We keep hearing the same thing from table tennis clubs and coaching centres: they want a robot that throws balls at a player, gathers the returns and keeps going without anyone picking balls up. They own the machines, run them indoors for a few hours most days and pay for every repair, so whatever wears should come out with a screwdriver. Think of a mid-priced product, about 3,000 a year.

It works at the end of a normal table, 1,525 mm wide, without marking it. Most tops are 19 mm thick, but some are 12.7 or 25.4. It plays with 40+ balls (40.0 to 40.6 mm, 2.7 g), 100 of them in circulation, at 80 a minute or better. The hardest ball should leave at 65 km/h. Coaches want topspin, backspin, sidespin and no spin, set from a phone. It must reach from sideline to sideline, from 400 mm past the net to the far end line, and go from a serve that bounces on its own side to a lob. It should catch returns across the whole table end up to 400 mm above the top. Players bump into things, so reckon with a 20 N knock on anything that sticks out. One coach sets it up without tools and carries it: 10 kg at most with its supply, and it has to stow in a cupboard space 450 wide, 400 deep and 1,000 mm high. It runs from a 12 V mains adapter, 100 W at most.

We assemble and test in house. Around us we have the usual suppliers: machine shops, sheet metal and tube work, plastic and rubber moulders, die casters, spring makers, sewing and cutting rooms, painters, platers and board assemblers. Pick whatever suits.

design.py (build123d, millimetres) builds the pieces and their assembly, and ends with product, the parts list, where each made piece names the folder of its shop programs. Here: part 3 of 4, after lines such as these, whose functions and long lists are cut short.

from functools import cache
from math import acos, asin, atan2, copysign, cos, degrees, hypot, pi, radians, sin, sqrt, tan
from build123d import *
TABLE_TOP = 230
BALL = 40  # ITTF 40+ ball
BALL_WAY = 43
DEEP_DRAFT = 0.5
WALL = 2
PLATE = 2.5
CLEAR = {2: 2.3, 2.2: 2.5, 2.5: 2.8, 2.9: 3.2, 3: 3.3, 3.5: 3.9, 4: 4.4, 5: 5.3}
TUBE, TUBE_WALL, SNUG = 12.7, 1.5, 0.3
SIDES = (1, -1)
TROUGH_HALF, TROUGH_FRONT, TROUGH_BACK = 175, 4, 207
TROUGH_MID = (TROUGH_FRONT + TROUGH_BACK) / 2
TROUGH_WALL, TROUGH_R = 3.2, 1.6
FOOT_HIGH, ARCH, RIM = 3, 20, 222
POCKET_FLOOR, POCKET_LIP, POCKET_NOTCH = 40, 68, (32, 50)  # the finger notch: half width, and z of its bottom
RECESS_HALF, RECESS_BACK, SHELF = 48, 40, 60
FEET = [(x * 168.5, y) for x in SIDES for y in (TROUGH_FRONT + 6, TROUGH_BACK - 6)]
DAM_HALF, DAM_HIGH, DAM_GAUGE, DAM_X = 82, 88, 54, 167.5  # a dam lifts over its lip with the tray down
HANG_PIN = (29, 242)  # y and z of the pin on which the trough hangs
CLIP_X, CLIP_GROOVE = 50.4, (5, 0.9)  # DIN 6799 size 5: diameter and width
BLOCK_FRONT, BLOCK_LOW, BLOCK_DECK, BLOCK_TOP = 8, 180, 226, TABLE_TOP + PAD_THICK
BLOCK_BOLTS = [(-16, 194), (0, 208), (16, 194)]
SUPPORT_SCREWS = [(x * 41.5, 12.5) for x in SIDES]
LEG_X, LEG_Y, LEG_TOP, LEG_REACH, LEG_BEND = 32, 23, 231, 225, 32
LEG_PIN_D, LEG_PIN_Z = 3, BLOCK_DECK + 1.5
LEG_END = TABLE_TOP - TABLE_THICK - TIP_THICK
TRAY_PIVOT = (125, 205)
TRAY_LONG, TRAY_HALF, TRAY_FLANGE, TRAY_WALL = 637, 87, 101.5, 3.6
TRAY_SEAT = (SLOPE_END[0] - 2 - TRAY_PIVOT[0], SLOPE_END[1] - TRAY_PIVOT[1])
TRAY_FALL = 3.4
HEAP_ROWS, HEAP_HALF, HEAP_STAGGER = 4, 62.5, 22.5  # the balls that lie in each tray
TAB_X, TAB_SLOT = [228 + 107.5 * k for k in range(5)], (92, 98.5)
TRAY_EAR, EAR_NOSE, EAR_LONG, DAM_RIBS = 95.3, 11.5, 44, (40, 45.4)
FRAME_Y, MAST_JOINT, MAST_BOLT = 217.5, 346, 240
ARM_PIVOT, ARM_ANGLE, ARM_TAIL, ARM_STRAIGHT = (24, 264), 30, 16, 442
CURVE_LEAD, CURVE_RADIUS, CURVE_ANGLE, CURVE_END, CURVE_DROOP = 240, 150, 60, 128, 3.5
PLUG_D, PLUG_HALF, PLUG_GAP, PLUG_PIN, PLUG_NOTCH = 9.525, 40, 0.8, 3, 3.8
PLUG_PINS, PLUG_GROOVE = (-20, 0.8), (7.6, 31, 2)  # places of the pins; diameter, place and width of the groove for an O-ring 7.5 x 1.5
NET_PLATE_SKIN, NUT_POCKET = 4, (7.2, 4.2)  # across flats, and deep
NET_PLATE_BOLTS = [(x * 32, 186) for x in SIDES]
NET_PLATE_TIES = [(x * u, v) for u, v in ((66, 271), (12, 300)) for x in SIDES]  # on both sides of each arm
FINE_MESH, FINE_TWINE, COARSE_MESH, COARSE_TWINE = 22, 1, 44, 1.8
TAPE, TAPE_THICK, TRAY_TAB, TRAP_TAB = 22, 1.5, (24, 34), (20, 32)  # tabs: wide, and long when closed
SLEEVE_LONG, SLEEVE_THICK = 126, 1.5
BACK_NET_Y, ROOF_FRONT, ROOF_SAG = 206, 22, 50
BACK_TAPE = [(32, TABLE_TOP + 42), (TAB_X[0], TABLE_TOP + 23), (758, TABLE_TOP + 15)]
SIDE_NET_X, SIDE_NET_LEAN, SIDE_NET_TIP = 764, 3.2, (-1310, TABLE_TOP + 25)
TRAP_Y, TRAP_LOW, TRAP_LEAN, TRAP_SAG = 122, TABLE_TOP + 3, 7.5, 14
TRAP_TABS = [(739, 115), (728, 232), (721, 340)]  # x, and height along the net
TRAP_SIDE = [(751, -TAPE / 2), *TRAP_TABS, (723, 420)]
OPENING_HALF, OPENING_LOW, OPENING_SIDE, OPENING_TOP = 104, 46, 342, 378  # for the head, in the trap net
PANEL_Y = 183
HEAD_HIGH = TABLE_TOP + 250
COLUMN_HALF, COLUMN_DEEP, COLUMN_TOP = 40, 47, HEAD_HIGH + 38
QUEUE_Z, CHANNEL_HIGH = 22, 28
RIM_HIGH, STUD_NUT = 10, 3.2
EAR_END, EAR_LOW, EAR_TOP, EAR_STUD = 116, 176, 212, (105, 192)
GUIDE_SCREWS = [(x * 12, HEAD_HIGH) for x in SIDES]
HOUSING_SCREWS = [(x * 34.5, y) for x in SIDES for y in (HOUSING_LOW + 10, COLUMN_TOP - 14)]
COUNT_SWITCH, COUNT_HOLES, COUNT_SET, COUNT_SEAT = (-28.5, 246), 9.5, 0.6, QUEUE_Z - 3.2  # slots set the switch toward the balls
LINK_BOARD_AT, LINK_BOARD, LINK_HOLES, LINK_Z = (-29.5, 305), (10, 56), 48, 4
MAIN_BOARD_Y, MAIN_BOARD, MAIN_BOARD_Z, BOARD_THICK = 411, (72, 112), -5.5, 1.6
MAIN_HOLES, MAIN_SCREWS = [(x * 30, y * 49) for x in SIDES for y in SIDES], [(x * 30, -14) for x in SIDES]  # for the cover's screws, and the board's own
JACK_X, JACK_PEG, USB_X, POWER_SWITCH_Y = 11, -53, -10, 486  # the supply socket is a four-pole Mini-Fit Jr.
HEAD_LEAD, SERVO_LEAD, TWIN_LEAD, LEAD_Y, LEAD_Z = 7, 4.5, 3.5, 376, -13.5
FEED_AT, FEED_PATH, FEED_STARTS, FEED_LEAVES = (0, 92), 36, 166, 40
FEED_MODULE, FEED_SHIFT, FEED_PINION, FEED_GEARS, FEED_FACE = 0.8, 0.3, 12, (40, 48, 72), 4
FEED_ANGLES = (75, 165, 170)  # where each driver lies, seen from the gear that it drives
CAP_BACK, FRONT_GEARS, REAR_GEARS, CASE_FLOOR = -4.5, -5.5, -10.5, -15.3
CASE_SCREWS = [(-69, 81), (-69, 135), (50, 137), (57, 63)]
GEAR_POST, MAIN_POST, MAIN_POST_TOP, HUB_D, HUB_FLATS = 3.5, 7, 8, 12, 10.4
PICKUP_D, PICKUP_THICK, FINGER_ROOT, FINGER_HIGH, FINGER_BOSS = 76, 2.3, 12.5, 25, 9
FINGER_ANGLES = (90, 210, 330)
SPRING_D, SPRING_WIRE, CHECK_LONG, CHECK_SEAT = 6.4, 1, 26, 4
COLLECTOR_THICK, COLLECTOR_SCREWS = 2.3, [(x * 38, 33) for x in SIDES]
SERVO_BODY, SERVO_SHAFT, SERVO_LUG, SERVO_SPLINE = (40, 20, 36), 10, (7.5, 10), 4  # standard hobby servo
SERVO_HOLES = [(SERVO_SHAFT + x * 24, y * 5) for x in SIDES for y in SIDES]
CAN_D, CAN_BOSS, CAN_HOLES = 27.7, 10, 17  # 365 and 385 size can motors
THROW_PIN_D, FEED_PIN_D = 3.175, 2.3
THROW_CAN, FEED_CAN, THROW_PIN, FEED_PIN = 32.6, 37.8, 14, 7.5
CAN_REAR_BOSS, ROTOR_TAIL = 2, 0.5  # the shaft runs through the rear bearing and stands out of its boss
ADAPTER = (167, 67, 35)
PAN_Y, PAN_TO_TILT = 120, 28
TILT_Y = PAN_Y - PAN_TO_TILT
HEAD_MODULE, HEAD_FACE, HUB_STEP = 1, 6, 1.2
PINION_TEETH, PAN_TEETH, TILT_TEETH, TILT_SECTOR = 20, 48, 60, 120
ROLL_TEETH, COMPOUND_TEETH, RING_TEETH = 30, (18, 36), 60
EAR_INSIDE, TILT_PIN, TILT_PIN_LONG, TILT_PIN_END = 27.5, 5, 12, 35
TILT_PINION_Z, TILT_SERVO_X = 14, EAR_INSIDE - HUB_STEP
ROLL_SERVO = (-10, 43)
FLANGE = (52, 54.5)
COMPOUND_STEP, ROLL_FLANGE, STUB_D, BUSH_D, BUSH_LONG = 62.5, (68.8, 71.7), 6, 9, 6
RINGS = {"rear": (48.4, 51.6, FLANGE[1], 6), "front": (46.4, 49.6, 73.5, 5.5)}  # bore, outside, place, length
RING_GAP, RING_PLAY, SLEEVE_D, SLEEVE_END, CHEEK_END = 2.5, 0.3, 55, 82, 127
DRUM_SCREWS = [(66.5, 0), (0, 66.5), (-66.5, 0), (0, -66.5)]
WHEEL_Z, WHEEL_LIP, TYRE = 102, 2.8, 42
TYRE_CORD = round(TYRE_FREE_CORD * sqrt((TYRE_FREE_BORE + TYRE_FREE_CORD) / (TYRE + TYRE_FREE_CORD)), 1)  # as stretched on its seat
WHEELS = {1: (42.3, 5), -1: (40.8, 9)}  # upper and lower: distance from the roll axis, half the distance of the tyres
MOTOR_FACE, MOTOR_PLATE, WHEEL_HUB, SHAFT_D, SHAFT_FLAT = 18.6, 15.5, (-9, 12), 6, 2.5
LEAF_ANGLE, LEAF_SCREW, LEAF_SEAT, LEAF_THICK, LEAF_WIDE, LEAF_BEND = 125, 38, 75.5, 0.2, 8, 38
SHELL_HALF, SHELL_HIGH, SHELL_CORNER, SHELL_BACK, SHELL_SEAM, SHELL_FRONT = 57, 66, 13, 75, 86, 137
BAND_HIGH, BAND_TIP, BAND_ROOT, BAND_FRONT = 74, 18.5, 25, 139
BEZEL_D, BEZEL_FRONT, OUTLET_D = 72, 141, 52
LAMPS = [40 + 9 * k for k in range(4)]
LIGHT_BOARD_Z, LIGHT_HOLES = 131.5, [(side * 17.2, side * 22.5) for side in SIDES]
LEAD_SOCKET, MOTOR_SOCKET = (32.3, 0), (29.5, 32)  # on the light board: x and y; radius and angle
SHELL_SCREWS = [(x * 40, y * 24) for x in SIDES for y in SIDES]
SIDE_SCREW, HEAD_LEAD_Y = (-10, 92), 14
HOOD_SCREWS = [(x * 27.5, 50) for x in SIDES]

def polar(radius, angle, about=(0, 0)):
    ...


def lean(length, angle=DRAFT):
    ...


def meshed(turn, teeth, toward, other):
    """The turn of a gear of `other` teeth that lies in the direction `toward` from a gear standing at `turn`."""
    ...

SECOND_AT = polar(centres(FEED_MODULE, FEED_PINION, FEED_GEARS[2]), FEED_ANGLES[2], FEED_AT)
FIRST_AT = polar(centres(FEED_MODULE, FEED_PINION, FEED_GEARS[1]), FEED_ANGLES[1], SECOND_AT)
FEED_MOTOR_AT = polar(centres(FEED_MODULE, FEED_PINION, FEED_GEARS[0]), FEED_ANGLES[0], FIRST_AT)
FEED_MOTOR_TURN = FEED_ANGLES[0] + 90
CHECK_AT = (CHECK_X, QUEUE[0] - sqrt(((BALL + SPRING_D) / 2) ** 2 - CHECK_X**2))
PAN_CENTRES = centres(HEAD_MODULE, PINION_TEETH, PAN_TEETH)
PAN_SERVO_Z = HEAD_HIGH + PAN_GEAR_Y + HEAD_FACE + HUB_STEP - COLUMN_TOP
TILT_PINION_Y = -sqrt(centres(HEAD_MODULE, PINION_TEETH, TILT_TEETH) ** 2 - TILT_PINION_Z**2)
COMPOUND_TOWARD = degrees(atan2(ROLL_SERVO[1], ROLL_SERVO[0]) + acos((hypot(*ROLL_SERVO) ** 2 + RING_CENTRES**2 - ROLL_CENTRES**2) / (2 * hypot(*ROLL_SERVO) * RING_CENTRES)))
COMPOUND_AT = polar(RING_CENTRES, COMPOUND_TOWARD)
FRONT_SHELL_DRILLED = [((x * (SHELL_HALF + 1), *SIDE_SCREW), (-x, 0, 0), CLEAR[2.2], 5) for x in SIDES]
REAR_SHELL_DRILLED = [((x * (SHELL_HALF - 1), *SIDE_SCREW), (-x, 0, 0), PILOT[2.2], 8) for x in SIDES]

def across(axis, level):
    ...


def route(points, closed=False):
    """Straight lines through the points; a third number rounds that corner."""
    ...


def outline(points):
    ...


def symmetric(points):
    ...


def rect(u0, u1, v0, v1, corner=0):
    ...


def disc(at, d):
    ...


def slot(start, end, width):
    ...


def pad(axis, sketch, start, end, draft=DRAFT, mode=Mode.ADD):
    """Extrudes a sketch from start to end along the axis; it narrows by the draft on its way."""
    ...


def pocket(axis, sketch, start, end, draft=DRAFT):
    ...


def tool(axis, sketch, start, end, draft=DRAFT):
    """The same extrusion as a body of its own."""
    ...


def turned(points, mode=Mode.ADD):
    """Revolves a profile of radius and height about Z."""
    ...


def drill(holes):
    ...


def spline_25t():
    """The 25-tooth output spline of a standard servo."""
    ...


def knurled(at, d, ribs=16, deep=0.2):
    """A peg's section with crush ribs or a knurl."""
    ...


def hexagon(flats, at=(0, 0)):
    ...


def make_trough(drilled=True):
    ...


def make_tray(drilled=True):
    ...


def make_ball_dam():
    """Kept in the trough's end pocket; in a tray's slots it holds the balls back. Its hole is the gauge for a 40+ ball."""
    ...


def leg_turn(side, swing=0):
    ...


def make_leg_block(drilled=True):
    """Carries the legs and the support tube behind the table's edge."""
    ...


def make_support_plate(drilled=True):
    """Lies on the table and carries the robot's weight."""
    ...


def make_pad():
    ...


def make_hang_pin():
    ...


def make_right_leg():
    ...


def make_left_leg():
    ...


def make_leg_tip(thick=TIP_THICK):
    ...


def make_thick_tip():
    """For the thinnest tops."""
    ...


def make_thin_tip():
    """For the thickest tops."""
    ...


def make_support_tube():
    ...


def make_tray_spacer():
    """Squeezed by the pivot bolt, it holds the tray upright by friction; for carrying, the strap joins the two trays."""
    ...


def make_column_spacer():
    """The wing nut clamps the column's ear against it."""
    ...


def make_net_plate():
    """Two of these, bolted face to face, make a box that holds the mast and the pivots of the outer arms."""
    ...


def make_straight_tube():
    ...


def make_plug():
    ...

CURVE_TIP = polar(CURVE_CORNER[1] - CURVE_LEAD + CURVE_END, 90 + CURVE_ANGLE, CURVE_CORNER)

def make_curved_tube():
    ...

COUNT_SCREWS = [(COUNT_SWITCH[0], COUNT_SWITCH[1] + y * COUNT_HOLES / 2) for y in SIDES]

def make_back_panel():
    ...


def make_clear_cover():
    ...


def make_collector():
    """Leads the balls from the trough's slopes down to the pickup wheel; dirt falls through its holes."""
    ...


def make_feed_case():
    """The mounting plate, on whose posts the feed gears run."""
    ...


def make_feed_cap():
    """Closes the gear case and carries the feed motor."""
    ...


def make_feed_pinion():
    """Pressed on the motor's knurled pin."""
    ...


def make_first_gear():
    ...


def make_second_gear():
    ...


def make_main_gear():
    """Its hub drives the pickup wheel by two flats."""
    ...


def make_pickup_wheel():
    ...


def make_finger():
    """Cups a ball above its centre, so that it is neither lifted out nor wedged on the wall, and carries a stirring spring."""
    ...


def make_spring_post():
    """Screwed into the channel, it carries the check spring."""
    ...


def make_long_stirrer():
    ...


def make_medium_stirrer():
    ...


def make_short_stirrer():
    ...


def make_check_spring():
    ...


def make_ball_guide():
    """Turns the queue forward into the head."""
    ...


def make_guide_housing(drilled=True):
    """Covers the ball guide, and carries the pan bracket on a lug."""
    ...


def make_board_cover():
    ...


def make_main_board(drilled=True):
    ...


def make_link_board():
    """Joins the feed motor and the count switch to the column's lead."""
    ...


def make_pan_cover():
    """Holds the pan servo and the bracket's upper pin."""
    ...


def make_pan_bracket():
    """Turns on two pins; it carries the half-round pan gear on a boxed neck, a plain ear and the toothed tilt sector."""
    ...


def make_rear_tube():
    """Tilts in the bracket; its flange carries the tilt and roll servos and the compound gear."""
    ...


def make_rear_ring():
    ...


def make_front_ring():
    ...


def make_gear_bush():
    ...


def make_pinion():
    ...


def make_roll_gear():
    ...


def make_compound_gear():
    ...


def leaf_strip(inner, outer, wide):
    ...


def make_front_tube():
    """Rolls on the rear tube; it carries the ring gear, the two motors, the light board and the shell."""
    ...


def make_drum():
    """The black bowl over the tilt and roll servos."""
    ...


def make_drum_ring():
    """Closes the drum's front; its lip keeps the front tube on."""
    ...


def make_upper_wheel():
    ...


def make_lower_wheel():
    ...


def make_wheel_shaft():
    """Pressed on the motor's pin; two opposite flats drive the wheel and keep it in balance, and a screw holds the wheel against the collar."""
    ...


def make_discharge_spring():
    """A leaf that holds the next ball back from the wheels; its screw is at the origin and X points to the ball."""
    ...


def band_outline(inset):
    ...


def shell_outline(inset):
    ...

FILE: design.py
@cache
def front_body(inset):
    """The shell's face is a barrel of radius 110 with a slight crown; the band and the bezel stand out of it."""
    barrel, crown, band_radius = 110 - inset, 4.5, 700
    with BuildSketch() as profile:
        with BuildLine():
            ThreePointArc((-62, barrel - crown), (0, barrel), (62, barrel - crown))
            Polyline((62, barrel - crown), (62, 0), (-62, 0), (-62, barrel - crown))
        make_face()
    with BuildPart() as body:
        revolve(Plane.XY.offset(SHELL_FRONT - 110) * profile.face(), Axis((0, 0, SHELL_FRONT - 110), (1, 0, 0)), 180)
        pad("Z", shell_outline(inset), SHELL_SEAM, BEZEL_FRONT, 1.5, Mode.INTERSECT)
        fillet(body.faces().sort_by(Axis.Z)[-1].edges(), 8 - inset)
        band = tool("Z", band_outline(inset), SHELL_SEAM, BEZEL_FRONT) & tool("X", disc((0, BAND_FRONT - band_radius), 2 * (band_radius - inset)), -30, 30, 0)
        add(band.fillet(max(1.5 - inset, WALL / 2), band.faces().sort_by(Axis.Z)[-1].edges()))
        if not inset:
            fillet([edge for edge in body.edges(Select.NEW) if edge.center().Z > SHELL_SEAM + 1], WALL / 2)
        turned([(0, 110), (BEZEL_D / 2 + 1 - inset, 110), (BEZEL_D / 2 - inset, BEZEL_FRONT - inset, 2.5 - inset), (0, BEZEL_FRONT - inset)])
        if not inset:
            fillet(body.edges(Select.NEW), WALL / 2)
    return body.part


def make_front_shell(drilled=True):
    with BuildPart() as shell:
        add(front_body(0))
        add(front_body(WALL), mode=Mode.SUBTRACT)
        pocket("Z", disc((0, 0), OUTLET_D + 0.1), BEZEL_FRONT, BEZEL_FRONT - 3, 0)
        for y in SIDES:
            for away in LAMPS:
                pocket("Z", disc((0, y * away), 3.5), BAND_FRONT, LIGHT_BOARD_Z, 0)
        pocket("X", disc((HEAD_LEAD_Y, SHELL_SEAM), HEAD_LEAD + 2), SHELL_HALF + 1, SHELL_HALF - 3, 0)
        if drilled:
            drill(FRONT_SHELL_DRILLED)
    return shell.part


def rear_body(inset):
    with BuildPart() as body:
        pad("Z", shell_outline(inset), SHELL_SEAM, SHELL_BACK + inset, 4)
        fillet(body.faces().sort_by(Axis.Z)[0].edges(), 5 - inset)
        loft([across("Z", z) * rect(-half + inset, half - inset, -high + inset * (1.3 if z < SHELL_SEAM else 1), high - inset * (1.3 if z < SHELL_SEAM else 1), 3.5 - inset)
              for z, half, high in ((SHELL_BACK + inset, BAND_TIP - 1, BAND_HIGH - 9), (SHELL_SEAM, BAND_TIP + 0.3, BAND_HIGH))], ruled=True)
    return body.part


def make_rear_shell(drilled=True):
    floor, inside = SHELL_BACK + WALL, SHELL_HALF - WALL - 0.25
    with BuildPart() as shell:
        add(rear_body(0))
        add(rear_body(WALL), mode=Mode.SUBTRACT)
        for at in SHELL_SCREWS:
            pad("Z", disc(at, 8), floor, floor + 1.5, 0)
            pocket("Z", disc(at, CLEAR[2.9]), floor + 1.5, SHELL_BACK)
        # Tabs for the front shell's screws
        for x in SIDES:
            add(tool("Z", rect(*sorted((x * (inside - 4.2), x * (inside + 0.15))), SIDE_SCREW[0] - 4, SIDE_SCREW[0] + 4), SHELL_BACK + 1, SIDE_SCREW[1] + 4, DEEP_DRAFT) - tool("Z", rect(-70, 70, -70, 70), 0, floor - 0.5, 0))
            add(tool("Z", rect(*sorted((x * (inside - 1), x * (inside + 1.5))), SIDE_SCREW[0] - 3.8, SIDE_SCREW[0] + 3.8), floor, SHELL_SEAM) & rear_body(1))
        # Opening for the front tube and its motor plates
        pocket("Z", disc((0, 0), SLEEVE_D), floor, SHELL_BACK, 0)
        pocket("Z", leaf_strip(20, LEAF_SCREW + 5, LEAF_WIDE + 3), floor, SHELL_BACK, 0)
        for at in LIGHT_HOLES:
            pocket("Z", disc(at, 7.4), floor, SHELL_BACK, 0)
        for side, (away, _) in WHEELS.items():
            pocket("Z", outline([(side * u, side * v) for u, v in ((14.5, 10), (19.5, 10), (19.5, 32), (33, 32), (33, 36), (19.5, 36), (19.5, away + 12.5), (14.5, away + 12.5))]), floor, SHELL_BACK, 0)
        pocket("X", disc((HEAD_LEAD_Y, SHELL_SEAM), HEAD_LEAD + 2), SHELL_HALF + 1, SHELL_HALF - 4, 0)
        if drilled:
            drill(REAR_SHELL_DRILLED)
    return shell.part


def make_nozzle():
    """The dark ring of the outlet."""
    r, seat = OUTLET_D / 2, BEZEL_FRONT - WALL
    with BuildPart() as nozzle:
        turned([(r, BEZEL_FRONT), (r, seat), (r + 2, seat), (r + 2, seat - 1.5), (r - 0.8, seat - 1.5), (r - 2.2, CHEEK_END + 1), (BALL_WAY / 2 + 0.7, CHEEK_END + 1), (r - 2.6, seat - 2), (r - 1.2, BEZEL_FRONT)])
    return nozzle.part


LIGHT_BOARD = (14, 70, 67, 51)  # half width and half length of the strip, outside and bore of the ring


def light_board_outline():
    half, long, outside, bore = LIGHT_BOARD
    with BuildSketch() as sketch:
        Rectangle(2 * half, 2 * long)
        Circle(outside / 2)
        add(rect(-LEAD_SOCKET[0] - 3.7, 0, -11, 11))
        Circle(bore / 2, mode=Mode.SUBTRACT)
    return sketch.face()


def make_light_board():
    """Carries the eight spin lights behind the band, and the sockets for the head's leads, well to the side of the wheels."""
    with BuildPart() as board:
        pad("Z", light_board_outline(), 0, BOARD_THICK, 0)
        for x, y in LIGHT_HOLES:
            pocket("Z", disc((-x, y), CLEAR[2.2]), 0, BOARD_THICK, 0)
    return board.part


# Nets: flat panels of netting, and the tapes that bind them
def frame(origin, z_dir=(0, 0, 1), x_dir=None):
    return Location(Plane(origin, x_dir=x_dir, z_dir=z_dir))


ARM = {side: Pos(side * ARM_PIVOT[0], FRAME_Y, ARM_PIVOT[1]) * Rot(Y=side * (90 - ARM_ANGLE)) for side in SIDES}
PLUGS = [Pos(0, FRAME_Y, MAST_JOINT), *[ARM[side] * Pos(Z=ARM_STRAIGHT) for side in SIDES]]
CURVES = [place * Rot(Z=side * CURVE_DROOP) for place, side in zip(PLUGS, (0, *SIDES))]
TIPS = [place * Pos(0, *CURVE_TIP) * Rot(X=CURVE_ANGLE) for place in CURVES]
PEAK, CORNER = TIPS[0].position, TIPS[1].position
ROOF_UP = (CORNER - PEAK).cross(-Plane(TIPS[0]).z_dir).normalized()
ROOF = Plane(PEAK - ROOF_UP * (TUBE / 2 + SLEEVE_THICK + FINE_TWINE / 2 - 0.25), x_dir=CORNER - PEAK, z_dir=ROOF_UP)
BACK_NET = Plane.XZ.offset(-BACK_NET_Y)
SIDE_NET = Plane((SIDE_NET_X, 0, TABLE_TOP), x_dir=(0, -1, 0), z_dir=(-1, 0, tan(radians(SIDE_NET_LEAN))))
TRAP_NET = Plane((0, TRAP_Y, TRAP_LOW), x_dir=(1, 0, 0), z_dir=(0, -1, -tan(radians(TRAP_LEAN))))


def both_sides(plane, offset=0.0):
    """Places for a flat piece on the right, and turned over on the left."""
    flip = lambda v: Vector(-v.X, v.Y, v.Z)
    right = plane.offset(offset)
    return [Location(right), frame(flip(right.origin), -flip(right.z_dir), flip(right.x_dir))]


def on_roof(x, y):
    return Vector(x, y, ROOF.origin.Z - (ROOF_UP.X * (x - ROOF.origin.X) + ROOF_UP.Y * (y - ROOF.origin.Y)) / ROOF_UP.Z)


def roof_edge(y):
    """Where the roof meets the side net."""
    return SIDE_NET.intersect(Axis(on_roof(0, y), on_roof(1, y) - on_roof(0, y)))


def drawn(plane, point):
    local = plane.to_local_coords(Vector(point))
    return local.X, local.Y


def cloth(sketch, thick=TAPE_THICK):
    with BuildPart() as piece:
        extrude(sketch, thick / 2, both=True)
    return piece.part


def area(points):
    return sum(a[0] * b[1] - b[0] * a[1] for a, b in zip(points, points[1:] + points[:1])) / 2


def inside(points, gap):
    """The polygon that lies a gap inside this one."""
    spots, turn = [Vector(*p) for p in points], 1 if area(points) > 0 else -1
    normals = [Vector(0, 0, turn).cross(b - a).normalized() for a, b in zip(spots, spots[1:] + spots[:1])]
    return [tuple(spot + (m + n) * (gap / (1 + m.dot(n))))[:2] for spot, m, n in zip(spots, normals[-1:] + normals, normals)]


def clipped(points, axis, level, way):
    """What is left of a polygon on one side of a line."""
    left = []
    for a, b in zip(points, points[1:] + points[:1]):
        here, there = way * (a[axis] - level), way * (b[axis] - level)
        if here >= 0:
            left.append(a)
        if here * there < 0:
            left.append(tuple(u + (v - u) * here / (here - there) for u, v in zip(a, b)))
    return left


def netting(edge, mesh, twine, half=None, opening=None):
    """A panel of square mesh with a selvedge of one twine; a symmetric one is given by its right half too."""
    field, holes = inside(half or edge, twine), [opening] if opening else []
    columns, rows = (range(int(min(p[k] for p in field) // mesh), int(max(p[k] for p in field) // mesh) + 1) for k in (0, 1))
    for column in columns:
        for row in rows:
            cell = field
            for axis, k in enumerate((column, row)):
                cell = clipped(clipped(cell, axis, k * mesh + twine / 2, 1), axis, (k + 1) * mesh - twine / 2, -1)
            cell = [b for a, b, c in zip(cell[-1:] + cell, cell, cell[1:] + cell[:1]) if abs(area([a, b, c])) > 0.001]
            if abs(area(cell)) > mesh * twine:
                holes += [cell, [(-x, y) for x, y in cell]] if half else [cell]
    loop = lambda points, turn: Wire.make_polygon([(x, y, -twine / 2) for x, y in points[:: turn if area(points) > 0 else -turn]])
    with BuildPart() as net:
        extrude(Face(loop(edge, 1), [loop(hole, -1) for hole in holes]), twine, dir=(0, 0, 1), clean=False)
    return net.part


def band(middle, along_x=True):
    """A tape that follows a line of points, across X or up Y."""
    dx, dy = (0, TAPE / 2) if along_x else (TAPE / 2, 0)
    return outline([*[(x - dx, y - dy) for x, y in middle], *[(x + dx, y + dy) for x, y in reversed(middle)]])


def make_back_net():
    corner, ridge = roof_edge(BACK_NET_Y), on_roof(11, BACK_NET_Y)
    right = [(BACK_TAPE[0][0], BACK_TAPE[0][1] + 4), *BACK_TAPE[1:-1], (SIDE_NET_X + lean(15, SIDE_NET_LEAN), BACK_TAPE[-1][1]), (corner.X, corner.Z), (ridge.X, ridge.Z), (ridge.X, MAST_JOINT + CURVE_LEAD)]
    return netting(symmetric(right), FINE_MESH, FINE_TWINE, [*right, (0, right[-1][1]), (0, right[0][1])])


def roof_front(inset=0, short=0):
    ends = [on_roof(0.4, ROOF_FRONT + inset), on_roof(CORNER.X / 2, ROOF_FRONT + ROOF_SAG + inset), roof_edge(ROOF_FRONT + inset) - Vector(short, 0, 0)]
    return [drawn(ROOF, point) for point in ends]


def make_roof_net():
    front = Edge.make_three_point_arc(*roof_front())
    rear = [drawn(ROOF, point) for point in (roof_edge(BACK_NET_Y), on_roof(11, BACK_NET_Y), on_roof(11, 140), on_roof(0.4, 140))]
    return netting([*[tuple(front @ (k / 12))[:2] for k in range(13)], *rear], FINE_MESH, FINE_TWINE)


def make_roof_tape():
    front, rear = roof_front(0, 0.7), roof_front(TAPE, 0.7)
    return cloth(Face(Wire([Edge.make_three_point_arc(*front), Edge.make_line(front[2], rear[2]), Edge.make_three_point_arc(*rear[::-1]), Edge.make_line(rear[0], front[0])])))


SIDE_TIP = (-SIDE_NET_TIP[0], SIDE_NET_TIP[1] - TABLE_TOP)
SIDE_TOP = drawn(SIDE_NET, roof_edge(ROOF_FRONT))
SIDE_LOW = (-BACK_NET_Y, TAPE / 2 - 5)


def make_side_net():
    return netting(inside([SIDE_LOW, SIDE_TIP, SIDE_TOP, drawn(SIDE_NET, roof_edge(BACK_NET_Y))], 0.4 * FINE_TWINE), FINE_MESH, FINE_TWINE)


def make_upper_side_tape():
    return cloth(band([(SIDE_TOP[0] + 1, SIDE_TOP[1] - TAPE / 2 + 4), SIDE_TIP]))


def make_lower_side_tape():
    return cloth(band([(SIDE_LOW[0] + 3, SIDE_LOW[1]), SIDE_TIP]))


def make_back_tape():
    return cloth(band(BACK_TAPE))


def trap_top():
    """The upper edge of the trap net, from the ridge to the corner; it hangs from the roof at both."""
    high = lambda x: drawn(TRAP_NET, ROOF.offset(-FINE_TWINE / 2).intersect(Axis(TRAP_NET.from_local_coords((x, 0)), TRAP_NET.y_dir)))[1]
    end = TRAP_SIDE[-1][0] + TAPE / 2
    return [(x, high(x) - TRAP_SAG * sin(pi * x / end)) for x in (0.2 + (end - 0.2) * k / 6 for k in range(7))]


def make_trap_net():
    top = [(x, y - TAPE / 2) for x, y in trap_top()]
    opening = [(22, OPENING_TOP - 7), (OPENING_HALF, OPENING_SIDE), (OPENING_HALF + 10, OPENING_SIDE - 100), (OPENING_HALF + 10, OPENING_LOW + 100), (OPENING_HALF - 30, OPENING_LOW)]
    right = [(TRAP_SIDE[0][0] + 9, -TAPE / 2), *TRAP_TABS, (TRAP_SIDE[-1][0], top[-1][1]), *top[-2:0:-1], (0, top[0][1])]
    return netting(symmetric(right), COARSE_MESH, COARSE_TWINE, [*right, (0, opening[0][1]), *opening, (0, OPENING_LOW), (0, -TAPE / 2)], symmetric(opening))


def make_upper_trap_tape():
    return cloth(band([(x, y - TAPE / 2) for x, y in trap_top()]))


def make_lower_trap_tape():
    return cloth(band([(-TRAP_SIDE[0][0] - 8, 0), (TRAP_SIDE[0][0] + 8, 0)]))


def make_side_trap_tape():
    return cloth(band(TRAP_SIDE, along_x=False))


def make_opening_tape():
    """Binds the opening through which the head looks."""
    low = OPENING_TOP - TAPE / 2
    right = [(18, low), (26, low - 15), (OPENING_HALF - 3, OPENING_SIDE - TAPE / 2), (OPENING_HALF + 3, OPENING_SIDE + TAPE / 2), (24, OPENING_TOP - 1), (0, OPENING_TOP)]
    return cloth(outline(symmetric(right)))


def make_sleeve():
    """A pocket of the net that slips over the end of a curved tube."""
    bore = (TUBE - SNUG) / 2
    with BuildPart() as sleeve:
        turned([(bore, 0), (bore + SLEEVE_THICK, 0), (bore + SLEEVE_THICK, -SLEEVE_LONG), (bore, -SLEEVE_LONG)])
    return sleeve.part


# Bought parts
def make_screw(d, length, head=None, high=None, tapping=False):
    """A pan head screw with a cross recess; the shank points to -Z."""
    head, high = head or 2 * d, high or 0.8 * d
    tip = [(0.1 * d, -length), (d / 2, 0.8 * d - length)] if tapping else [(0.39 * d, -length), (d / 2, 0.12 * d - length)]
    with BuildPart() as screw:
        turned([(0, -length), *tip, (d / 2, 0), (head / 2, 0), (head / 2, 0.5 * high), (0.31 * head, high), (0, high)])
        for u, v in ((0.26, 0.05), (0.05, 0.26)):
            pocket("Z", rect(-u * head, u * head, -v * head, v * head), high, 0.4 * high, 0)
    return screw.part


@cache
def make_tapping_screw(d, length):
    return make_screw(d, length, 1.9 * d, 0.83 * d, tapping=True)


@cache
def make_machine_screw(d, length):
    """The M5 has a low head, to clear the table's edge."""
    return make_screw(d, length, {3: 5.6, 5: 9.5}.get(d), {5: 2.7}.get(d))


def make_socket_screw(d, length, head):
    """A screw with a hexagon socket; head is its profile, in diameters."""
    high = head[-1][1] * d
    with BuildPart() as screw:
        turned([(0, -length), (0.39 * d, -length), (d / 2, 0.12 * d - length), (d / 2, 0), *[tuple(d * size for size in point) for point in head], (0, high)])
        pocket("Z", hexagon(0.62 * d), high, 0.45 * high, 0)
    return screw.part


@cache
def make_button_screw(d, length):
    """Its head is low enough for the feed case to pass."""
    return make_socket_screw(d, length, [(0.95, 0), (0.95, 0.08), (0.78, 0.38, 0.5), (0.39, 0.55)])


def make_cap_screw(d, length):
    return make_socket_screw(d, length, [(0.875, 0), (0.875, 0.9), (0.79, 1)])


def make_nut(d, flats, high, collar=0):
    """A hexagon nut; the collar holds a nylon insert."""
    with BuildPart() as nut:
        pad("Z", outline([polar(flats / sqrt(3), 60 * k) for k in range(6)]), 0, high, 0)
        if collar:
            turned([(0, high), (0.47 * flats, high), (0.4 * flats, high + collar), (0, high + collar)])
        pocket("Z", disc((0, 0), d), 0, high + collar, 0)
    return nut.part


def make_square_nut():
    """DIN 562 M2."""
    with BuildPart() as nut:
        pad("Z", rect(-2, 2, -2, 2), 0, 1.2, 0)
        pocket("Z", disc((0, 0), 2), 0, 1.2, 0)
    return nut.part


def make_wing_nut():
    with BuildPart() as nut:
        turned([(0, 0), (4, 0), (3.2, 5.2), (0, 5.2)])
        pad("Y", outline(symmetric([(3, 1.8), (10, 7, 1.5), (10, 10.4, 1.5), (6.8, 10.4), (2.5, 5.2)])), -0.8, 0.8, 0)
        pocket("Z", disc((0, 0), 4), 0, 11, 0)
    return nut.part


def make_washer(bore, outside, thick):
    with BuildPart() as washer:
        turned([(bore / 2, 0), (outside / 2, 0), (outside / 2, thick), (bore / 2, thick)])
    return washer.part


def make_clip():
    with BuildPart() as clip:
        add(make_washer(5, 11, 0.7))
        pocket("Z", outline([(0, -1.9), (6, -2.6), (6, 2.6), (0, 1.9)]), 0, 1, 0)
    return clip.part


def make_tilt_pin():
    """Its knurl grips the bracket's ear, its plain end bears the rear tube, and it is levered out by its head."""
    r, knurl = TILT_PIN / 2, 2.4
    with BuildPart() as pin:
        turned([(0, -1.2), (4, -1.2), (4, 0), (r - 0.1, 0), (r - 0.1, knurl), (r, knurl), (r, TILT_PIN_LONG - 0.5), (r - 0.5, TILT_PIN_LONG), (0, TILT_PIN_LONG)])
        pad("Z", knurled((0, 0), TILT_PIN + 0.1, deep=0.13), 0, knurl, 0)
    return pin.part


def make_spring_pin(d, length):
    """A slotted spring pin, closed to the bore that it sits in."""
    r, wall = d / 2, d / 5
    with BuildPart() as pin:
        turned([(r - wall, 0), (r - wall / 2, 0), (r, wall), (r, length - wall), (r - wall / 2, length), (r - wall, length)])
        pocket("Z", rect(0, d, -wall / 4, wall / 4), 0, length, 0)
    return pin.part


def make_foot():
    with BuildPart() as foot:
        turned([(0, 0), (5, 0), (4.4, -FOOT_HIGH), (0, -FOOT_HIGH)])
    return foot.part


def make_o_ring(bore, cord):
    with BuildPart() as ring:
        Torus((bore + cord) / 2, cord / 2)
    return ring.part


def make_cable_tie(cable):
    """Drawn tight round a cable behind its grommet, it takes a pull."""
    with BuildPart() as tie:
        add(make_washer(cable, cable + 2, 2.5))
        pad("Z", rect(cable / 2 + 0.3, cable / 2 + 4, -2, 2), 0, 2.5, 0)
    return tie.part


def make_end_cap():
    bore = TUBE / 2 - TUBE_WALL
    with BuildPart() as cap:
        turned([(0, 5), (TUBE / 2 + SLEEVE_THICK, 5, 4), (TUBE / 2 + SLEEVE_THICK, 0), (bore, 0), (bore, -10), (bore - 1.5, -10), (bore - 1.5, 2), (0, 2)])
    return cap.part


def make_elastic():
    """A loop of elastic cord that goes under the table's net and round its post."""
    path = Plane.XZ * route([(-40, 12), (0, -2, 20), (60, -9, 7), (96, -9, 7), (96, 9, 7), (60, 9, 7), (0, 5, 20), (-40, 19)])
    with BuildPart() as loop:
        sweep(Plane(path @ 0, z_dir=path % 0) * disc((0, 0), 3), path)
    return loop.part


def make_tray_tab():
    """Sewn to the back tape, it goes round the bar behind a tray's slot and closes on itself. The bar's upper front edge is the origin."""
    (wide, long), thick, bar = TRAY_TAB, TAPE_THICK, TRAY_FLANGE - TAB_SLOT[1]
    low = -TRAY_WALL
    outside = [(0, long), (-thick, long), (-thick, long - 3), (-2 * thick, long - 3), (-2 * thick, 8), (-thick, 2), (-thick, low - thick, 1.5), (bar + thick, low - thick, 1.5), (bar + thick, 1), (0, 10)]
    with BuildPart() as tab:
        pad("X", outline(outside), -wide / 2, wide / 2, 0)
        pocket("X", outline([(0, low), (bar, low), (bar, 0.5), (0, 6.5)]), -wide / 2, wide / 2, 0)
    return tab.part


def make_trap_tab():
    """Closed round the trap net's side tape and a twine of the side net."""
    (wide, long), gap = TRAP_TAB, (COARSE_TWINE + TAPE_THICK) / 2
    inner, outer = -TAPE / 2 - 2, long - TAPE / 2 - 2 - 2 * TAPE_THICK
    with BuildPart() as tab:
        pad("Y", rect(inner - TAPE_THICK, outer + TAPE_THICK, -gap - TAPE_THICK, gap + TAPE_THICK, 2), -wide / 2, wide / 2, 0)
        pocket("Y", rect(inner, outer, -gap, gap), -wide / 2, wide / 2, 0)
    return tab.part


def make_strap():
    """It hooks into a slot of each folded tray, holds the two together and goes over the shoulder."""
    with BuildPart() as strap:
        add(make_washer(16, 46, 25))
        pad("Z", rect(0, 50, 21.4, 22.9), 0, 25, 0)
    return strap.part


def make_grommet(cable):
    r = cable / 2
    with BuildPart() as grommet:
        turned([(r + 0.1, 1.2), (r + 2, 1.2), (r + 2, 0), (r + 1, 0), (r + 1, -WALL), (r + 2, -WALL), (r + 2, -WALL - 1.2), (r + 0.1, -WALL - 1.2)])
    return grommet.part


def make_servo():
    """The case, with the eyelets in its lugs; its top lies at z = 0 and its output on Z."""
    long, wide, high = SERVO_BODY
    with BuildPart() as case:
        pad("Z", rect(-SERVO_SHAFT, long - SERVO_SHAFT, -wide / 2, wide / 2, 1.5), 0, -high, 0)
        pad("Z", rect(-SERVO_SHAFT - 7, long - SERVO_SHAFT + 7, -9, 9, 1.5), -SERVO_LUG[0], -SERVO_LUG[1], 0)
        for at in SERVO_HOLES:
            pocket("Z", disc(at, 2.6), -SERVO_LUG[0], -SERVO_LUG[1], 0)
        pocket("Z", disc((0, 0), 6.1), 0, -8, 0)
    return case.part


def make_servo_output():
    with BuildPart() as output:
        pad("Z", disc((0, 0), 6), -7.95, 0, 0)
        pad("Z", spline_25t(), 0, SERVO_SPLINE, 0)
        pocket("Z", disc((0, 0), 3), SERVO_SPLINE, -3, 0)
    return output.part


def make_can(length, pin_d):
    """A can motor's case; its face lies at z = 0 and its pin on Z."""
    r = CAN_D / 2
    with BuildPart() as can:
        turned([(0, 2.5), (CAN_BOSS / 2, 2.5), (CAN_BOSS / 2, 0), (r, 0, 1), (r, -length, 1), (4.5, -length), (4.5, -length - CAN_REAR_BOSS), (0, -length - CAN_REAR_BOSS)])
        for way in SIDES:
            pocket("Z", disc((way * CAN_HOLES / 2, 0), 2.5), 0, -5, 0)
            pad("Z", rect(-1.4, 1.4, way * 10 - 0.25, way * 10 + 0.25), -length, -length - 2, 0)
        pocket("Z", disc((0, 0), pin_d + 0.06), 2.5, -length - CAN_REAR_BOSS, 0)
    return can.part


def make_rotor(length, pin_d, pin, knurl=0):
    """Its tail stands on the anvil while a shaft or pinion is pressed on its pin, so that the bearings take no force."""
    with BuildPart() as rotor:
        pad("Z", disc((0, 0), pin_d), -length - CAN_REAR_BOSS - ROTOR_TAIL, pin - knurl, 0)
        if knurl:
            pad("Z", knurled((0, 0), pin_d, 12, 0.13), pin - knurl, pin, 0)
    return rotor.part


def make_count_switch():
    """A subminiature switch lying on its side, its holes on Y. The lever's hump stands 15.5 from them and trips at 10.7; a ball presses it to 10 or less."""
    with BuildPart() as switch:
        pad("Z", rect(-2.9, 7.3, -9.9, 9.9), 0, 6.4, 0)
        lever = route([(7.2, -8), (8, -8), (12.4, 3.6), (16.2, 5.6, 1.3), (13.6, 9)])
        pad("Z", Face(lever.offset_2d(0.15)), 1.4, 5, 0)
        for y in (-8, 0.7, 8):
            pad("Z", rect(-6.2, -2.9, y - 0.25, y + 0.25), 1.8, 4.6, 0)
        for y in SIDES:
            pocket("Z", disc((0, y * COUNT_HOLES / 2), 2.4), 0, 6.4, 0)
    return switch.part


def make_power_switch():
    """A rocker switch; its two barbs catch behind the wall."""
    with BuildPart() as switch:
        pad("Z", rect(-10.5, 10.5, -7.5, 7.5), 0, 2, 0)
        pad("Y", outline([(-8.3, 2), (8.3, 2), (8.3, 5.1), (-8.3, 3.1)]), -5, 5, 0)
        pad("Z", rect(-9.5, 9.5, -6.35, 6.35), 0, -11, 0)
        for x in SIDES:
            pad("Z", rect(x * 3.5 - 0.4, x * 3.5 + 0.4, -2.4, 2.4), -11, -17.1, 0)
            pad("Y", outline([(x * 9.4, -2.25), (x * 10.2, -2.25), (x * 9.4, -9)]), -3, 3, 0)
    return switch.part


def make_lamp():
    with BuildPart() as lamp:
        turned([(0, 0), (1.9, 0), (1.9, 1), (1.5, 1), (1.5, 5.2, 1.4), (0, 5.2)])
    return lamp.part


def make_adapter():
    long, wide, high = ADAPTER
    with BuildPart() as adapter:
        pad("Z", rect(-long / 2, long / 2, -wide / 2, wide / 2, 5), 0, high, 0)
        fillet(adapter.faces().sort_by(Axis.Z)[-1].edges(), 3)
        pocket("X", slot((-4, 16), (4, 16), 8), long / 2, long / 2 - 14, 0)
    return adapter.part


def make_ball():
    with BuildPart() as ball:
        Sphere(BALL / 2)
    return ball.part


# Where the pieces stand
UP, DOWN, LEFT, RIGHT, FRONT, BACK = (0, 0, 1), (0, 0, -1), (-1, 0, 0), (1, 0, 0), (0, -1, 0), (0, 1, 0)
COLUMN = frame((0, PANEL_Y, 0), FRONT, RIGHT)
HEAD = frame((0, TILT_Y, HEAD_HIGH), FRONT, RIGHT)
HOOD = Pos(0, PAN_Y, COLUMN_TOP)
TRAYS = {side: Pos(side * TRAY_PIVOT[0], TROUGH_MID, TRAY_PIVOT[1]) * Rot(Z=90 - 90 * side) for side in SIDES}
LEGS = {side: Pos(side * LEG_X, LEG_Y) * Rot(Z=leg_turn(side)) for side in SIDES}
SECOND_TURN = meshed(0, FEED_GEARS[2], FEED_ANGLES[2], FEED_PINION)
FIRST_TURN = meshed(SECOND_TURN, FEED_GEARS[1], FEED_ANGLES[1], FEED_PINION)
PINION_TURN = meshed(FIRST_TURN, FEED_GEARS[0], FEED_ANGLES[0], FEED_PINION)
PICKUP = COLUMN * Pos(*FEED_AT)
FINGERS = [PICKUP * Rot(Z=angle) for angle in FINGER_ANGLES]
FEED_MOTOR = COLUMN * frame((*FEED_MOTOR_AT, -PLATE), DOWN, polar(1, FEED_MOTOR_TURN))
COMPOUND_TURN = meshed(0, RING_TEETH, COMPOUND_TOWARD, COMPOUND_TEETH[1])
SERVOS = [HOOD * frame((0, PAN_CENTRES, PAN_SERVO_Z), DOWN, BACK), HEAD * frame((TILT_SERVO_X, TILT_PINION_Y, TILT_PINION_Z), RIGHT, UP), HEAD * Pos(*ROLL_SERVO, FLANGE[1])]
SERVO_TURNS = [180 / PINION_TEETH, degrees(atan2(TILT_PINION_Y, -TILT_PINION_Z)) + 180 / PINION_TEETH,
               meshed(COMPOUND_TURN, COMPOUND_TEETH[0], degrees(atan2(ROLL_SERVO[1] - COMPOUND_AT[1], ROLL_SERVO[0] - COMPOUND_AT[0])), ROLL_TEETH)]
OUTPUTS = [servo * Rot(Z=turn) for servo, turn in zip(SERVOS, SERVO_TURNS)]
SPOOLS = {side: HEAD * frame((0, side * away, WHEEL_Z), (side, 0, 0), UP) for side, (away, _) in WHEELS.items()}
THROW_MOTORS = [spool * frame((0, 0, MOTOR_FACE), DOWN, RIGHT) for spool in SPOOLS.values()]
LEAF = HEAD * Pos(*polar(LEAF_SCREW, LEAF_ANGLE), LEAF_SEAT) * Rot(Z=LEAF_ANGLE + 180)
FLIP = Rot(X=180)
ADAPTER_AT, STRAP_AT = (-60, 295, 0), (-220, 270, 0)
THICK_TIPS_AT, THIN_TIPS_AT = [(x, 270, 20) for x in (-300, -325)], [(x, 270, 20) for x in (-350, -375)]
TRAP_FACE, NET_FACE = (COARSE_TWINE + TAPE_THICK) / 2, (FINE_TWINE + TAPE_THICK) / 2
TRAP_TAB_PLACES = [place * Pos(*at) for place in both_sides(TRAP_NET, -TAPE_THICK / 2) for at in TRAP_TABS]
NET_PLATE_BACK = 2 * FRAME_Y - TROUGH_BACK

def heap(side):
    """Balls in a tray, behind and before the trap net: two rows on the floor, and a second layer on them."""
    floor = TRAYS[side] * Pos(TRAY_SEAT[0], 0, TRAY_SEAT[1] + TRAY_WALL) * Rot(Y=-TRAY_FALL) * Pos(0.75 * BALL, 0, BALL / 2)
    step = sqrt(BALL**2 - HEAP_STAGGER**2)
    behind = [(step * k, HEAP_HALF - HEAP_STAGGER * (k % 2), 0) for k in range(HEAP_ROWS + 1)] + [(step * k, HEAP_HALF, step) for k in range(1, HEAP_ROWS, 2)]
    before = [(BALL * k, -HEAP_HALF, 0) for k in range(HEAP_ROWS)]
    before += [(BALL * (k + 0.5), BALL * across - HEAP_HALF, BALL * up) for k in range(HEAP_ROWS - 1) for across, up in ((sqrt(3) / 2, 0), (sqrt(3) / 6, sqrt(2 / 3)))]
    return [floor * Pos(x, side * y, z) for x, y, z in behind + before]


def spot(place, x=0, y=0, z=0):
    return tuple((place * Pos(x, y, z)).position)


def copies(name, last=1, first=1):
    return [f"{name}-{k}" for k in range(first, last + 1)]


if __name__ == "__main__":
    tray, dam, net_plate, straight, curved, plug, sleeve = make_tray(), make_ball_dam(), make_net_plate(), make_straight_tube(), make_curved_tube(), make_plug(), make_sleeve()
    roof_net, side_net, roof_tape, back_tape = make_roof_net(), make_side_net(), make_roof_tape(), make_back_tape()
    upper_side_tape, lower_side_tape, upper_trap_tape, side_trap_tape = make_upper_side_tape(), make_lower_side_tape(), make_upper_trap_tape(), make_side_trap_tape()
    leg_tip, thick_tip, thin_tip, tray_spacer, column_spacer, finger, pinion, wheel_shaft = make_leg_tip(), make_thick_tip(), make_thin_tip(), make_tray_spacer(), make_column_spacer(), make_finger(), make_pinion(), make_wheel_shaft()
    foot, nut, wing_nut, clip, end_cap, elastic, tyre, lamp, ball = make_foot(), make_nut(4, 7, 3.2, 1.8), make_wing_nut(), make_clip(), make_end_cap(), make_elastic(), make_o_ring(TYRE, TYRE_CORD), make_lamp(), make_ball()
    servo, output, can, rotor = make_servo(), make_servo_output(), make_can(THROW_CAN, THROW_PIN_D), make_rotor(THROW_CAN, THROW_PIN_D, THROW_PIN)
    washer, small_washer, leg_pin, tilt_pin, grommet = make_washer(4.3, 9, 0.8), make_washer(3.2, 9, 0.8), make_spring_pin(LEG_PIN_D, 20), make_tilt_pin(), make_grommet(HEAD_LEAD)
    tray_nut, switch_nut, plug_pin, plug_ring, tie = make_nut(5, 8, 4.7, 1.5), make_square_nut(), make_spring_pin(PLUG_PIN, 12), make_o_ring(PLUG_GROOVE[0], 1.5), make_cable_tie(HEAD_LEAD)
    tray_tab, trap_tab, tie_bolt, stud_nut = make_tray_tab(), make_trap_tab(), make_cap_screw(4, 20), make_nut(4, 7, STUD_NUT)
    tapping, machine, button = make_tapping_screw, make_machine_screw, make_button_screw
    inside_back = lambda z: TROUGH_BACK - TROUGH_WALL - lean(RIM - z, DEEP_DRAFT)

    assembly = Compound(children=[
        Location() * make_trough(),  # Trough-1
        *[Pos(*at, FOOT_HIGH) * foot for at in FEET],  # Foot
        *[frame((x * DAM_X, TROUGH_MID, POCKET_FLOOR), (x, 0, 0), (0, x, 0)) * dam for x in SIDES],  # Ball dam
        Location() * make_leg_block(),  # Leg block-1
        Location() * make_support_tube(),  # Support tube-1
        *[frame((x, BLOCK_FRONT + lean(z - BLOCK_LOW, DEEP_DRAFT), z), FRONT) * machine(4, 40) for x, z in BLOCK_BOLTS],  # Block bolt
        *[frame((x, RECESS_BACK + 4.4 - lean(z, DEEP_DRAFT), z), BACK) * nut for x, z in BLOCK_BOLTS],  # Block nut
        LEGS[1] * make_right_leg(),  # Right leg-1
        LEGS[-1] * make_left_leg(),  # Left leg-1
        *[leg * frame((0, -10, LEG_PIN_Z), BACK) * leg_pin for leg in LEGS.values()],  # Leg pin
        *[leg * Pos(0, -LEG_REACH, LEG_END) * leg_tip for leg in LEGS.values()],  # Leg tip
        Location() * make_support_plate(),  # Support plate-1
        Pos(Z=TABLE_TOP) * make_pad(),  # Pad-1
        *[Pos(*at, BLOCK_TOP + 3) * tapping(3.5, 13) for at in SUPPORT_SCREWS],  # Support screw
        frame((0, *HANG_PIN), RIGHT) * make_hang_pin(),  # Hang pin-1
        *[frame((x * (CLIP_X + 0.1), *HANG_PIN), (x, 0, 0), DOWN) * clip for x in SIDES],  # Clip
        *[place * tray for place in TRAYS.values()],  # Tray
        *[place * frame((0, y * (TRAY_EAR - 0.5), 0), (0, y, 0)) * tray_spacer for place in TRAYS.values() for y in SIDES],  # Tray spacer
        *[place * frame((0, y * (TROUGH_BACK - TROUGH_MID), 0), (0, y, 0)) * machine(5, 25) for place in TRAYS.values() for y in SIDES],  # Tray bolt
        *[place * frame((0, y * (TRAY_HALF - TRAY_WALL - 0.35), 0), (0, -y, 0)) * tray_nut for place in TRAYS.values() for y in SIDES],  # Tray nut
        *[frame((0, FRAME_Y, 0), (0, y, 0), (-y, 0, 0)) * net_plate for y in SIDES],  # Net plate
        *[frame((x, inside_back(z), z), FRONT) * button(4, 30) for x, z in NET_PLATE_BOLTS],  # Plate bolt
        *[frame((x, NET_PLATE_BACK, z), BACK) * nut for x, z in NET_PLATE_BOLTS],  # Plate nut
        *[frame((x, TROUGH_BACK + NUT_POCKET[1], z), FRONT) * tie_bolt for x, z in NET_PLATE_TIES],  # Tie bolt
        *[frame((x, NET_PLATE_BACK - NUT_POCKET[1], z), BACK, UP) * nut for x, z in NET_PLATE_TIES],  # Tie nut
        *[frame((x, TROUGH_BACK, z), FRONT) * machine(4, 30) for x, z in ((0, MAST_BOLT), ARM_PIVOT, (-ARM_PIVOT[0], ARM_PIVOT[1]))],  # Frame bolt
        *[frame((x, NET_PLATE_BACK, z), BACK) * nut for x, z in ((0, MAST_BOLT), ARM_PIVOT, (-ARM_PIVOT[0], ARM_PIVOT[1]))],  # Frame nut
        *[place * straight for place in ARM.values()],  # Straight tube
        *[place * plug for place in PLUGS],  # Plug
        *[place * frame((0, -6, z), BACK) * plug_pin for place in PLUGS for z in PLUG_PINS],  # Plug pin
        *[place * Pos(Z=PLUG_GROOVE[1] + PLUG_GROOVE[2] / 2) * plug_ring for place in PLUGS],  # Plug ring
        *[place * curved for place in CURVES],  # Curved tube
        *[place * end_cap for place in TIPS],  # End cap
        *[place * sleeve for place in TIPS],  # Sleeve
        Location(BACK_NET) * make_back_net(),  # Back net-1
        *[place * roof_net for place in both_sides(ROOF)],  # Roof net
        *[place * side_net for place in both_sides(SIDE_NET)],  # Side net
        Location(TRAP_NET) * make_trap_net(),  # Trap net-1
        *[place * roof_tape for place in both_sides(ROOF, -NET_FACE)],  # Roof tape
        *[place * back_tape for place in both_sides(BACK_NET, NET_FACE)],  # Back tape
        *[place * upper_side_tape for place in both_sides(SIDE_NET, NET_FACE)],  # Upper side tape
        *[place * lower_side_tape for place in both_sides(SIDE_NET, -NET_FACE)],  # Lower side tape
        *[place * upper_trap_tape for place in both_sides(TRAP_NET, TRAP_FACE)],  # Upper trap tape
        *[place * side_trap_tape for place in both_sides(TRAP_NET, -TRAP_FACE)],  # Side trap tape
        Location(TRAP_NET.offset(TRAP_FACE)) * make_lower_trap_tape(),  # Lower trap tape-1
        Location(TRAP_NET.offset(TRAP_FACE)) * make_opening_tape(),  # Opening tape-1
        *[Pos(x * at, TROUGH_MID + TAB_SLOT[1], RIM) * tray_tab for x in SIDES for at in TAB_X],  # Tray tab
        *[place * trap_tab for place in TRAP_TAB_PLACES],  # Trap tab
        *[frame((x * (SIDE_NET_X - 1.6), SIDE_NET_TIP[0], SIDE_NET_TIP[1] - 2), (x * tan(radians(SIDE_NET_LEAN)), 0, 1), FRONT) * elastic for x in SIDES],  # Elastic
        *[frame((x * EAR_STUD[0], TROUGH_BACK, EAR_STUD[1]), BACK) * machine(4, 35) for x in SIDES],  # Column stud
        *[frame((x * EAR_STUD[0], inside_back(EAR_STUD[1]), EAR_STUD[1]), FRONT) * stud_nut for x in SIDES],  # Stud nut
        *[COLUMN * Pos(x * EAR_STUD[0], EAR_STUD[1], -PLATE) * FLIP * column_spacer for x in SIDES],  # Column spacer
        *[COLUMN * Pos(x * EAR_STUD[0], EAR_STUD[1]) * washer for x in SIDES],  # Column washer
        *[COLUMN * Pos(x * EAR_STUD[0], EAR_STUD[1], 0.8) * Rot(Z=90) * wing_nut for x in SIDES],  # Wing nut
        COLUMN * make_back_panel(),  # Back panel-1
        COLUMN * make_clear_cover(),  # Clear cover-1
        Location() * make_collector(),  # Collector-1
        *[COLUMN * Pos(*at, CHANNEL_HIGH + 2.3) * tapping(2.9, 9.5) for at in COLLECTOR_SCREWS],  # Collector screw
        COLUMN * make_feed_case(),  # Feed case-1
        COLUMN * make_feed_cap(),  # Feed cap-1
        *[COLUMN * Pos(*at, CAP_BACK - WALL) * FLIP * tapping(2.9, 13) for at in CASE_SCREWS],  # Case screw
        FEED_MOTOR * make_can(FEED_CAN, FEED_PIN_D),  # Feed motor-1
        FEED_MOTOR * make_rotor(FEED_CAN, FEED_PIN_D, FEED_PIN, 4.5),  # Feed rotor-1
        *[FEED_MOTOR * Pos(way * CAN_HOLES / 2, 0, WALL) * machine(2.5, 5) for way in SIDES],  # Feed motor screw
        COLUMN * Pos(*FEED_MOTOR_AT) * Rot(Z=PINION_TURN) * make_feed_pinion(),  # Feed pinion-1
        COLUMN * Pos(*FIRST_AT) * Rot(Z=FIRST_TURN) * make_first_gear(),  # First gear-1
        COLUMN * Pos(*SECOND_AT) * Rot(Z=SECOND_TURN) * make_second_gear(),  # Second gear-1
        PICKUP * make_main_gear(),  # Main gear-1
        PICKUP * make_pickup_wheel(),  # Pickup wheel-1
        *[place * finger for place in FINGERS],  # Finger
        *[place * Pos(FINGER_ROOT, 0, -PICKUP_THICK) * FLIP * tapping(2.9, 9.5) for place in FINGERS],  # Finger screw
        FINGERS[0] * Pos(FINGER_ROOT, 0, FINGER_BOSS) * make_long_stirrer(),  # Long stirrer-1
        FINGERS[1] * Pos(FINGER_ROOT, 0, FINGER_BOSS) * make_medium_stirrer(),  # Medium stirrer-1
        FINGERS[2] * Pos(FINGER_ROOT, 0, FINGER_BOSS) * make_short_stirrer(),  # Short stirrer-1
        PICKUP * Pos(Z=MAIN_POST_TOP) * make_washer(3.2, 14, 1),  # Pickup washer-1
        PICKUP * Pos(Z=MAIN_POST_TOP + 1) * tapping(2.9, 9.5),  # Pickup screw-1
        COLUMN * Pos(*CHECK_AT) * make_spring_post(),  # Spring post-1
        COLUMN * Pos(*CHECK_AT, -PLATE) * FLIP * tapping(2.9, 9.5),  # Post screw-1
        COLUMN * Pos(*CHECK_AT, CHECK_SEAT) * make_check_spring(),  # Check spring-1
        COLUMN * Pos(*COUNT_SWITCH, COUNT_SEAT) * make_count_switch(),  # Count switch-1
        *[COLUMN * Pos(*at, COUNT_SEAT + 6.4) * machine(2, 12) for at in COUNT_SCREWS],  # Switch screw
        *[COLUMN * Pos(*at, COUNT_SEAT - PLATE) * FLIP * switch_nut for at in COUNT_SCREWS],  # Switch nut
        COLUMN * Pos(*LINK_BOARD_AT, LINK_Z) * make_link_board(),  # Link board-1
        *[COLUMN * Pos(LINK_BOARD_AT[0], LINK_BOARD_AT[1] + y * LINK_HOLES / 2, LINK_Z + BOARD_THICK) * tapping(2.2, 6.5) for y in SIDES],  # Link screw
        COLUMN * make_ball_guide(),  # Ball guide-1
        *[COLUMN * Pos(*at, -PLATE) * FLIP * tapping(2.9, 9.5) for at in GUIDE_SCREWS],  # Guide screw
        COLUMN * make_guide_housing(),  # Guide housing-1
        *[COLUMN * Pos(*at, -PLATE) * FLIP * tapping(2.9, 9.5) for at in HOUSING_SCREWS],  # Housing screw
        COLUMN * frame((0, MAIN_BOARD_Y, MAIN_BOARD_Z), DOWN, LEFT) * make_main_board(),  # Main board-1
        *[COLUMN * Pos(x, MAIN_BOARD_Y + y, MAIN_BOARD_Z - BOARD_THICK) * FLIP * tapping(2.9, 9.5) for x, y in MAIN_SCREWS],  # Main board screw
        COLUMN * make_board_cover(),  # Board cover-1
        *[COLUMN * Pos(x, MAIN_BOARD_Y + y, MAIN_BOARD_Z - BOARD_THICK - WALL) * FLIP * tapping(2.9, 13) for x, y in MAIN_HOLES],  # Board screw
        COLUMN * frame((COLUMN_HALF, POWER_SWITCH_Y, -PLATE - 6.35), RIGHT, BACK) * make_power_switch(),  # Power switch-1
        COLUMN * frame((COLUMN_HALF - 0.19, LEAD_Y, LEAD_Z), RIGHT) * grommet,  # Grommet-1
        COLUMN * frame((0.19 - COLUMN_HALF, LEAD_Y, LEAD_Z), LEFT) * make_grommet(SERVO_LEAD),  # Small grommet-1
        COLUMN * frame((COLUMN_HALF - WALL - 1.4, LEAD_Y, LEAD_Z), LEFT, BACK) * tie,  # Cable tie-1
        COLUMN * frame((WALL + 1.4 - COLUMN_HALF, LEAD_Y, LEAD_Z), RIGHT, BACK) * make_cable_tie(SERVO_LEAD),  # Small cable tie-1
        HOOD * make_pan_cover(),  # Pan cover-1
        *[HOOD * Pos(*at, WALL) * tapping(2.2, 6.5) for at in HOOD_SCREWS],  # Pan cover screw
        *[place * servo for place in SERVOS],  # Servo
        *[place * output for place in OUTPUTS],  # Servo output
        *[SERVOS[0] * Pos(*at, -SERVO_LUG[0]) * tapping(2.2, 9.5) for at in SERVO_HOLES],  # Pan servo screw
        *[SERVOS[1] * Pos(*at, -SERVO_LUG[0]) * tapping(2.2, 7) for at in SERVO_HOLES],  # Tilt servo screw
        *[SERVOS[2] * Pos(*at, -SERVO_LUG[1]) * FLIP * tapping(2.2, 9.5) for at in SERVO_HOLES],  # Roll servo screw
        *[place * pinion for place in OUTPUTS[:2]],  # Pinion
        OUTPUTS[2] * make_roll_gear(),  # Roll gear-1
        *[place * Pos(Z=HUB_STEP + HEAD_FACE - 2) * machine(3, 6) for place in OUTPUTS],  # Gear screw
        HEAD * make_pan_bracket(),  # Pan bracket-1
        *[HEAD * frame((x * TILT_PIN_END, 0, 0), (-x, 0, 0)) * tilt_pin for x in SIDES],  # Tilt pin
        HEAD * make_rear_tube(),  # Rear tube-1
        HEAD * Pos(Z=RINGS["rear"][2]) * make_rear_ring(),  # Rear ring-1
        HEAD * Pos(Z=RINGS["front"][2]) * make_front_ring(),  # Front ring-1
        HEAD * Pos(*COMPOUND_AT, FLANGE[1] - BUSH_LONG) * make_gear_bush(),  # Gear bush-1
        HEAD * Pos(*COMPOUND_AT) * Rot(Z=COMPOUND_TURN) * make_compound_gear(),  # Compound gear-1
        HEAD * make_drum(),  # Drum-1
        HEAD * make_drum_ring(),  # Drum ring-1
        *[HEAD * Pos(*at, FLANGE[0] - WALL) * FLIP * tapping(2.9, 13) for at in DRUM_SCREWS],  # Drum screw
        HEAD * make_front_tube(),  # Front tube-1
        HEAD * make_rear_shell(),  # Rear shell-1
        *[HEAD * Pos(*at, SHELL_BACK + WALL + 1.5) * tapping(2.9, 9.5) for at in SHELL_SCREWS],  # Shell screw
        *[place * can for place in THROW_MOTORS],  # Throw motor
        *[place * rotor for place in THROW_MOTORS],  # Throw rotor
        *[place * Pos(way * CAN_HOLES / 2, 0, MOTOR_FACE - MOTOR_PLATE - lean(WHEEL_Z + way * CAN_HOLES / 2 - ROLL_FLANGE[1], DEEP_DRAFT)) * machine(2.5, 6) for place in THROW_MOTORS for way in SIDES],  # Throw motor screw
        *[place * wheel_shaft for place in SPOOLS.values()],  # Wheel shaft
        SPOOLS[1] * make_upper_wheel(),  # Upper wheel-1
        SPOOLS[-1] * make_lower_wheel(),  # Lower wheel-1
        *[place * Pos(Z=way * WHEELS[side][1]) * tyre for side, place in SPOOLS.items() for way in SIDES],  # Tyre
        *[place * Pos(Z=WHEEL_HUB[0]) * FLIP * small_washer for place in SPOOLS.values()],  # Wheel washer
        *[place * Pos(Z=WHEEL_HUB[0] - 0.8) * FLIP * machine(3, 6) for place in SPOOLS.values()],  # Wheel screw
        LEAF * make_discharge_spring(),  # Discharge spring-1
        LEAF * Pos(Z=LEAF_THICK) * tapping(2.2, 6.5),  # Spring screw-1
        HEAD * frame((SHELL_HALF, HEAD_LEAD_Y, SHELL_SEAM), RIGHT) * grommet,  # Grommet-2
        HEAD * frame((SHELL_HALF - WALL - 1.2, HEAD_LEAD_Y, SHELL_SEAM), LEFT, FRONT) * tie,  # Cable tie-2
        HEAD * make_front_shell(),  # Front shell-1
        HEAD * make_nozzle(),  # Nozzle-1
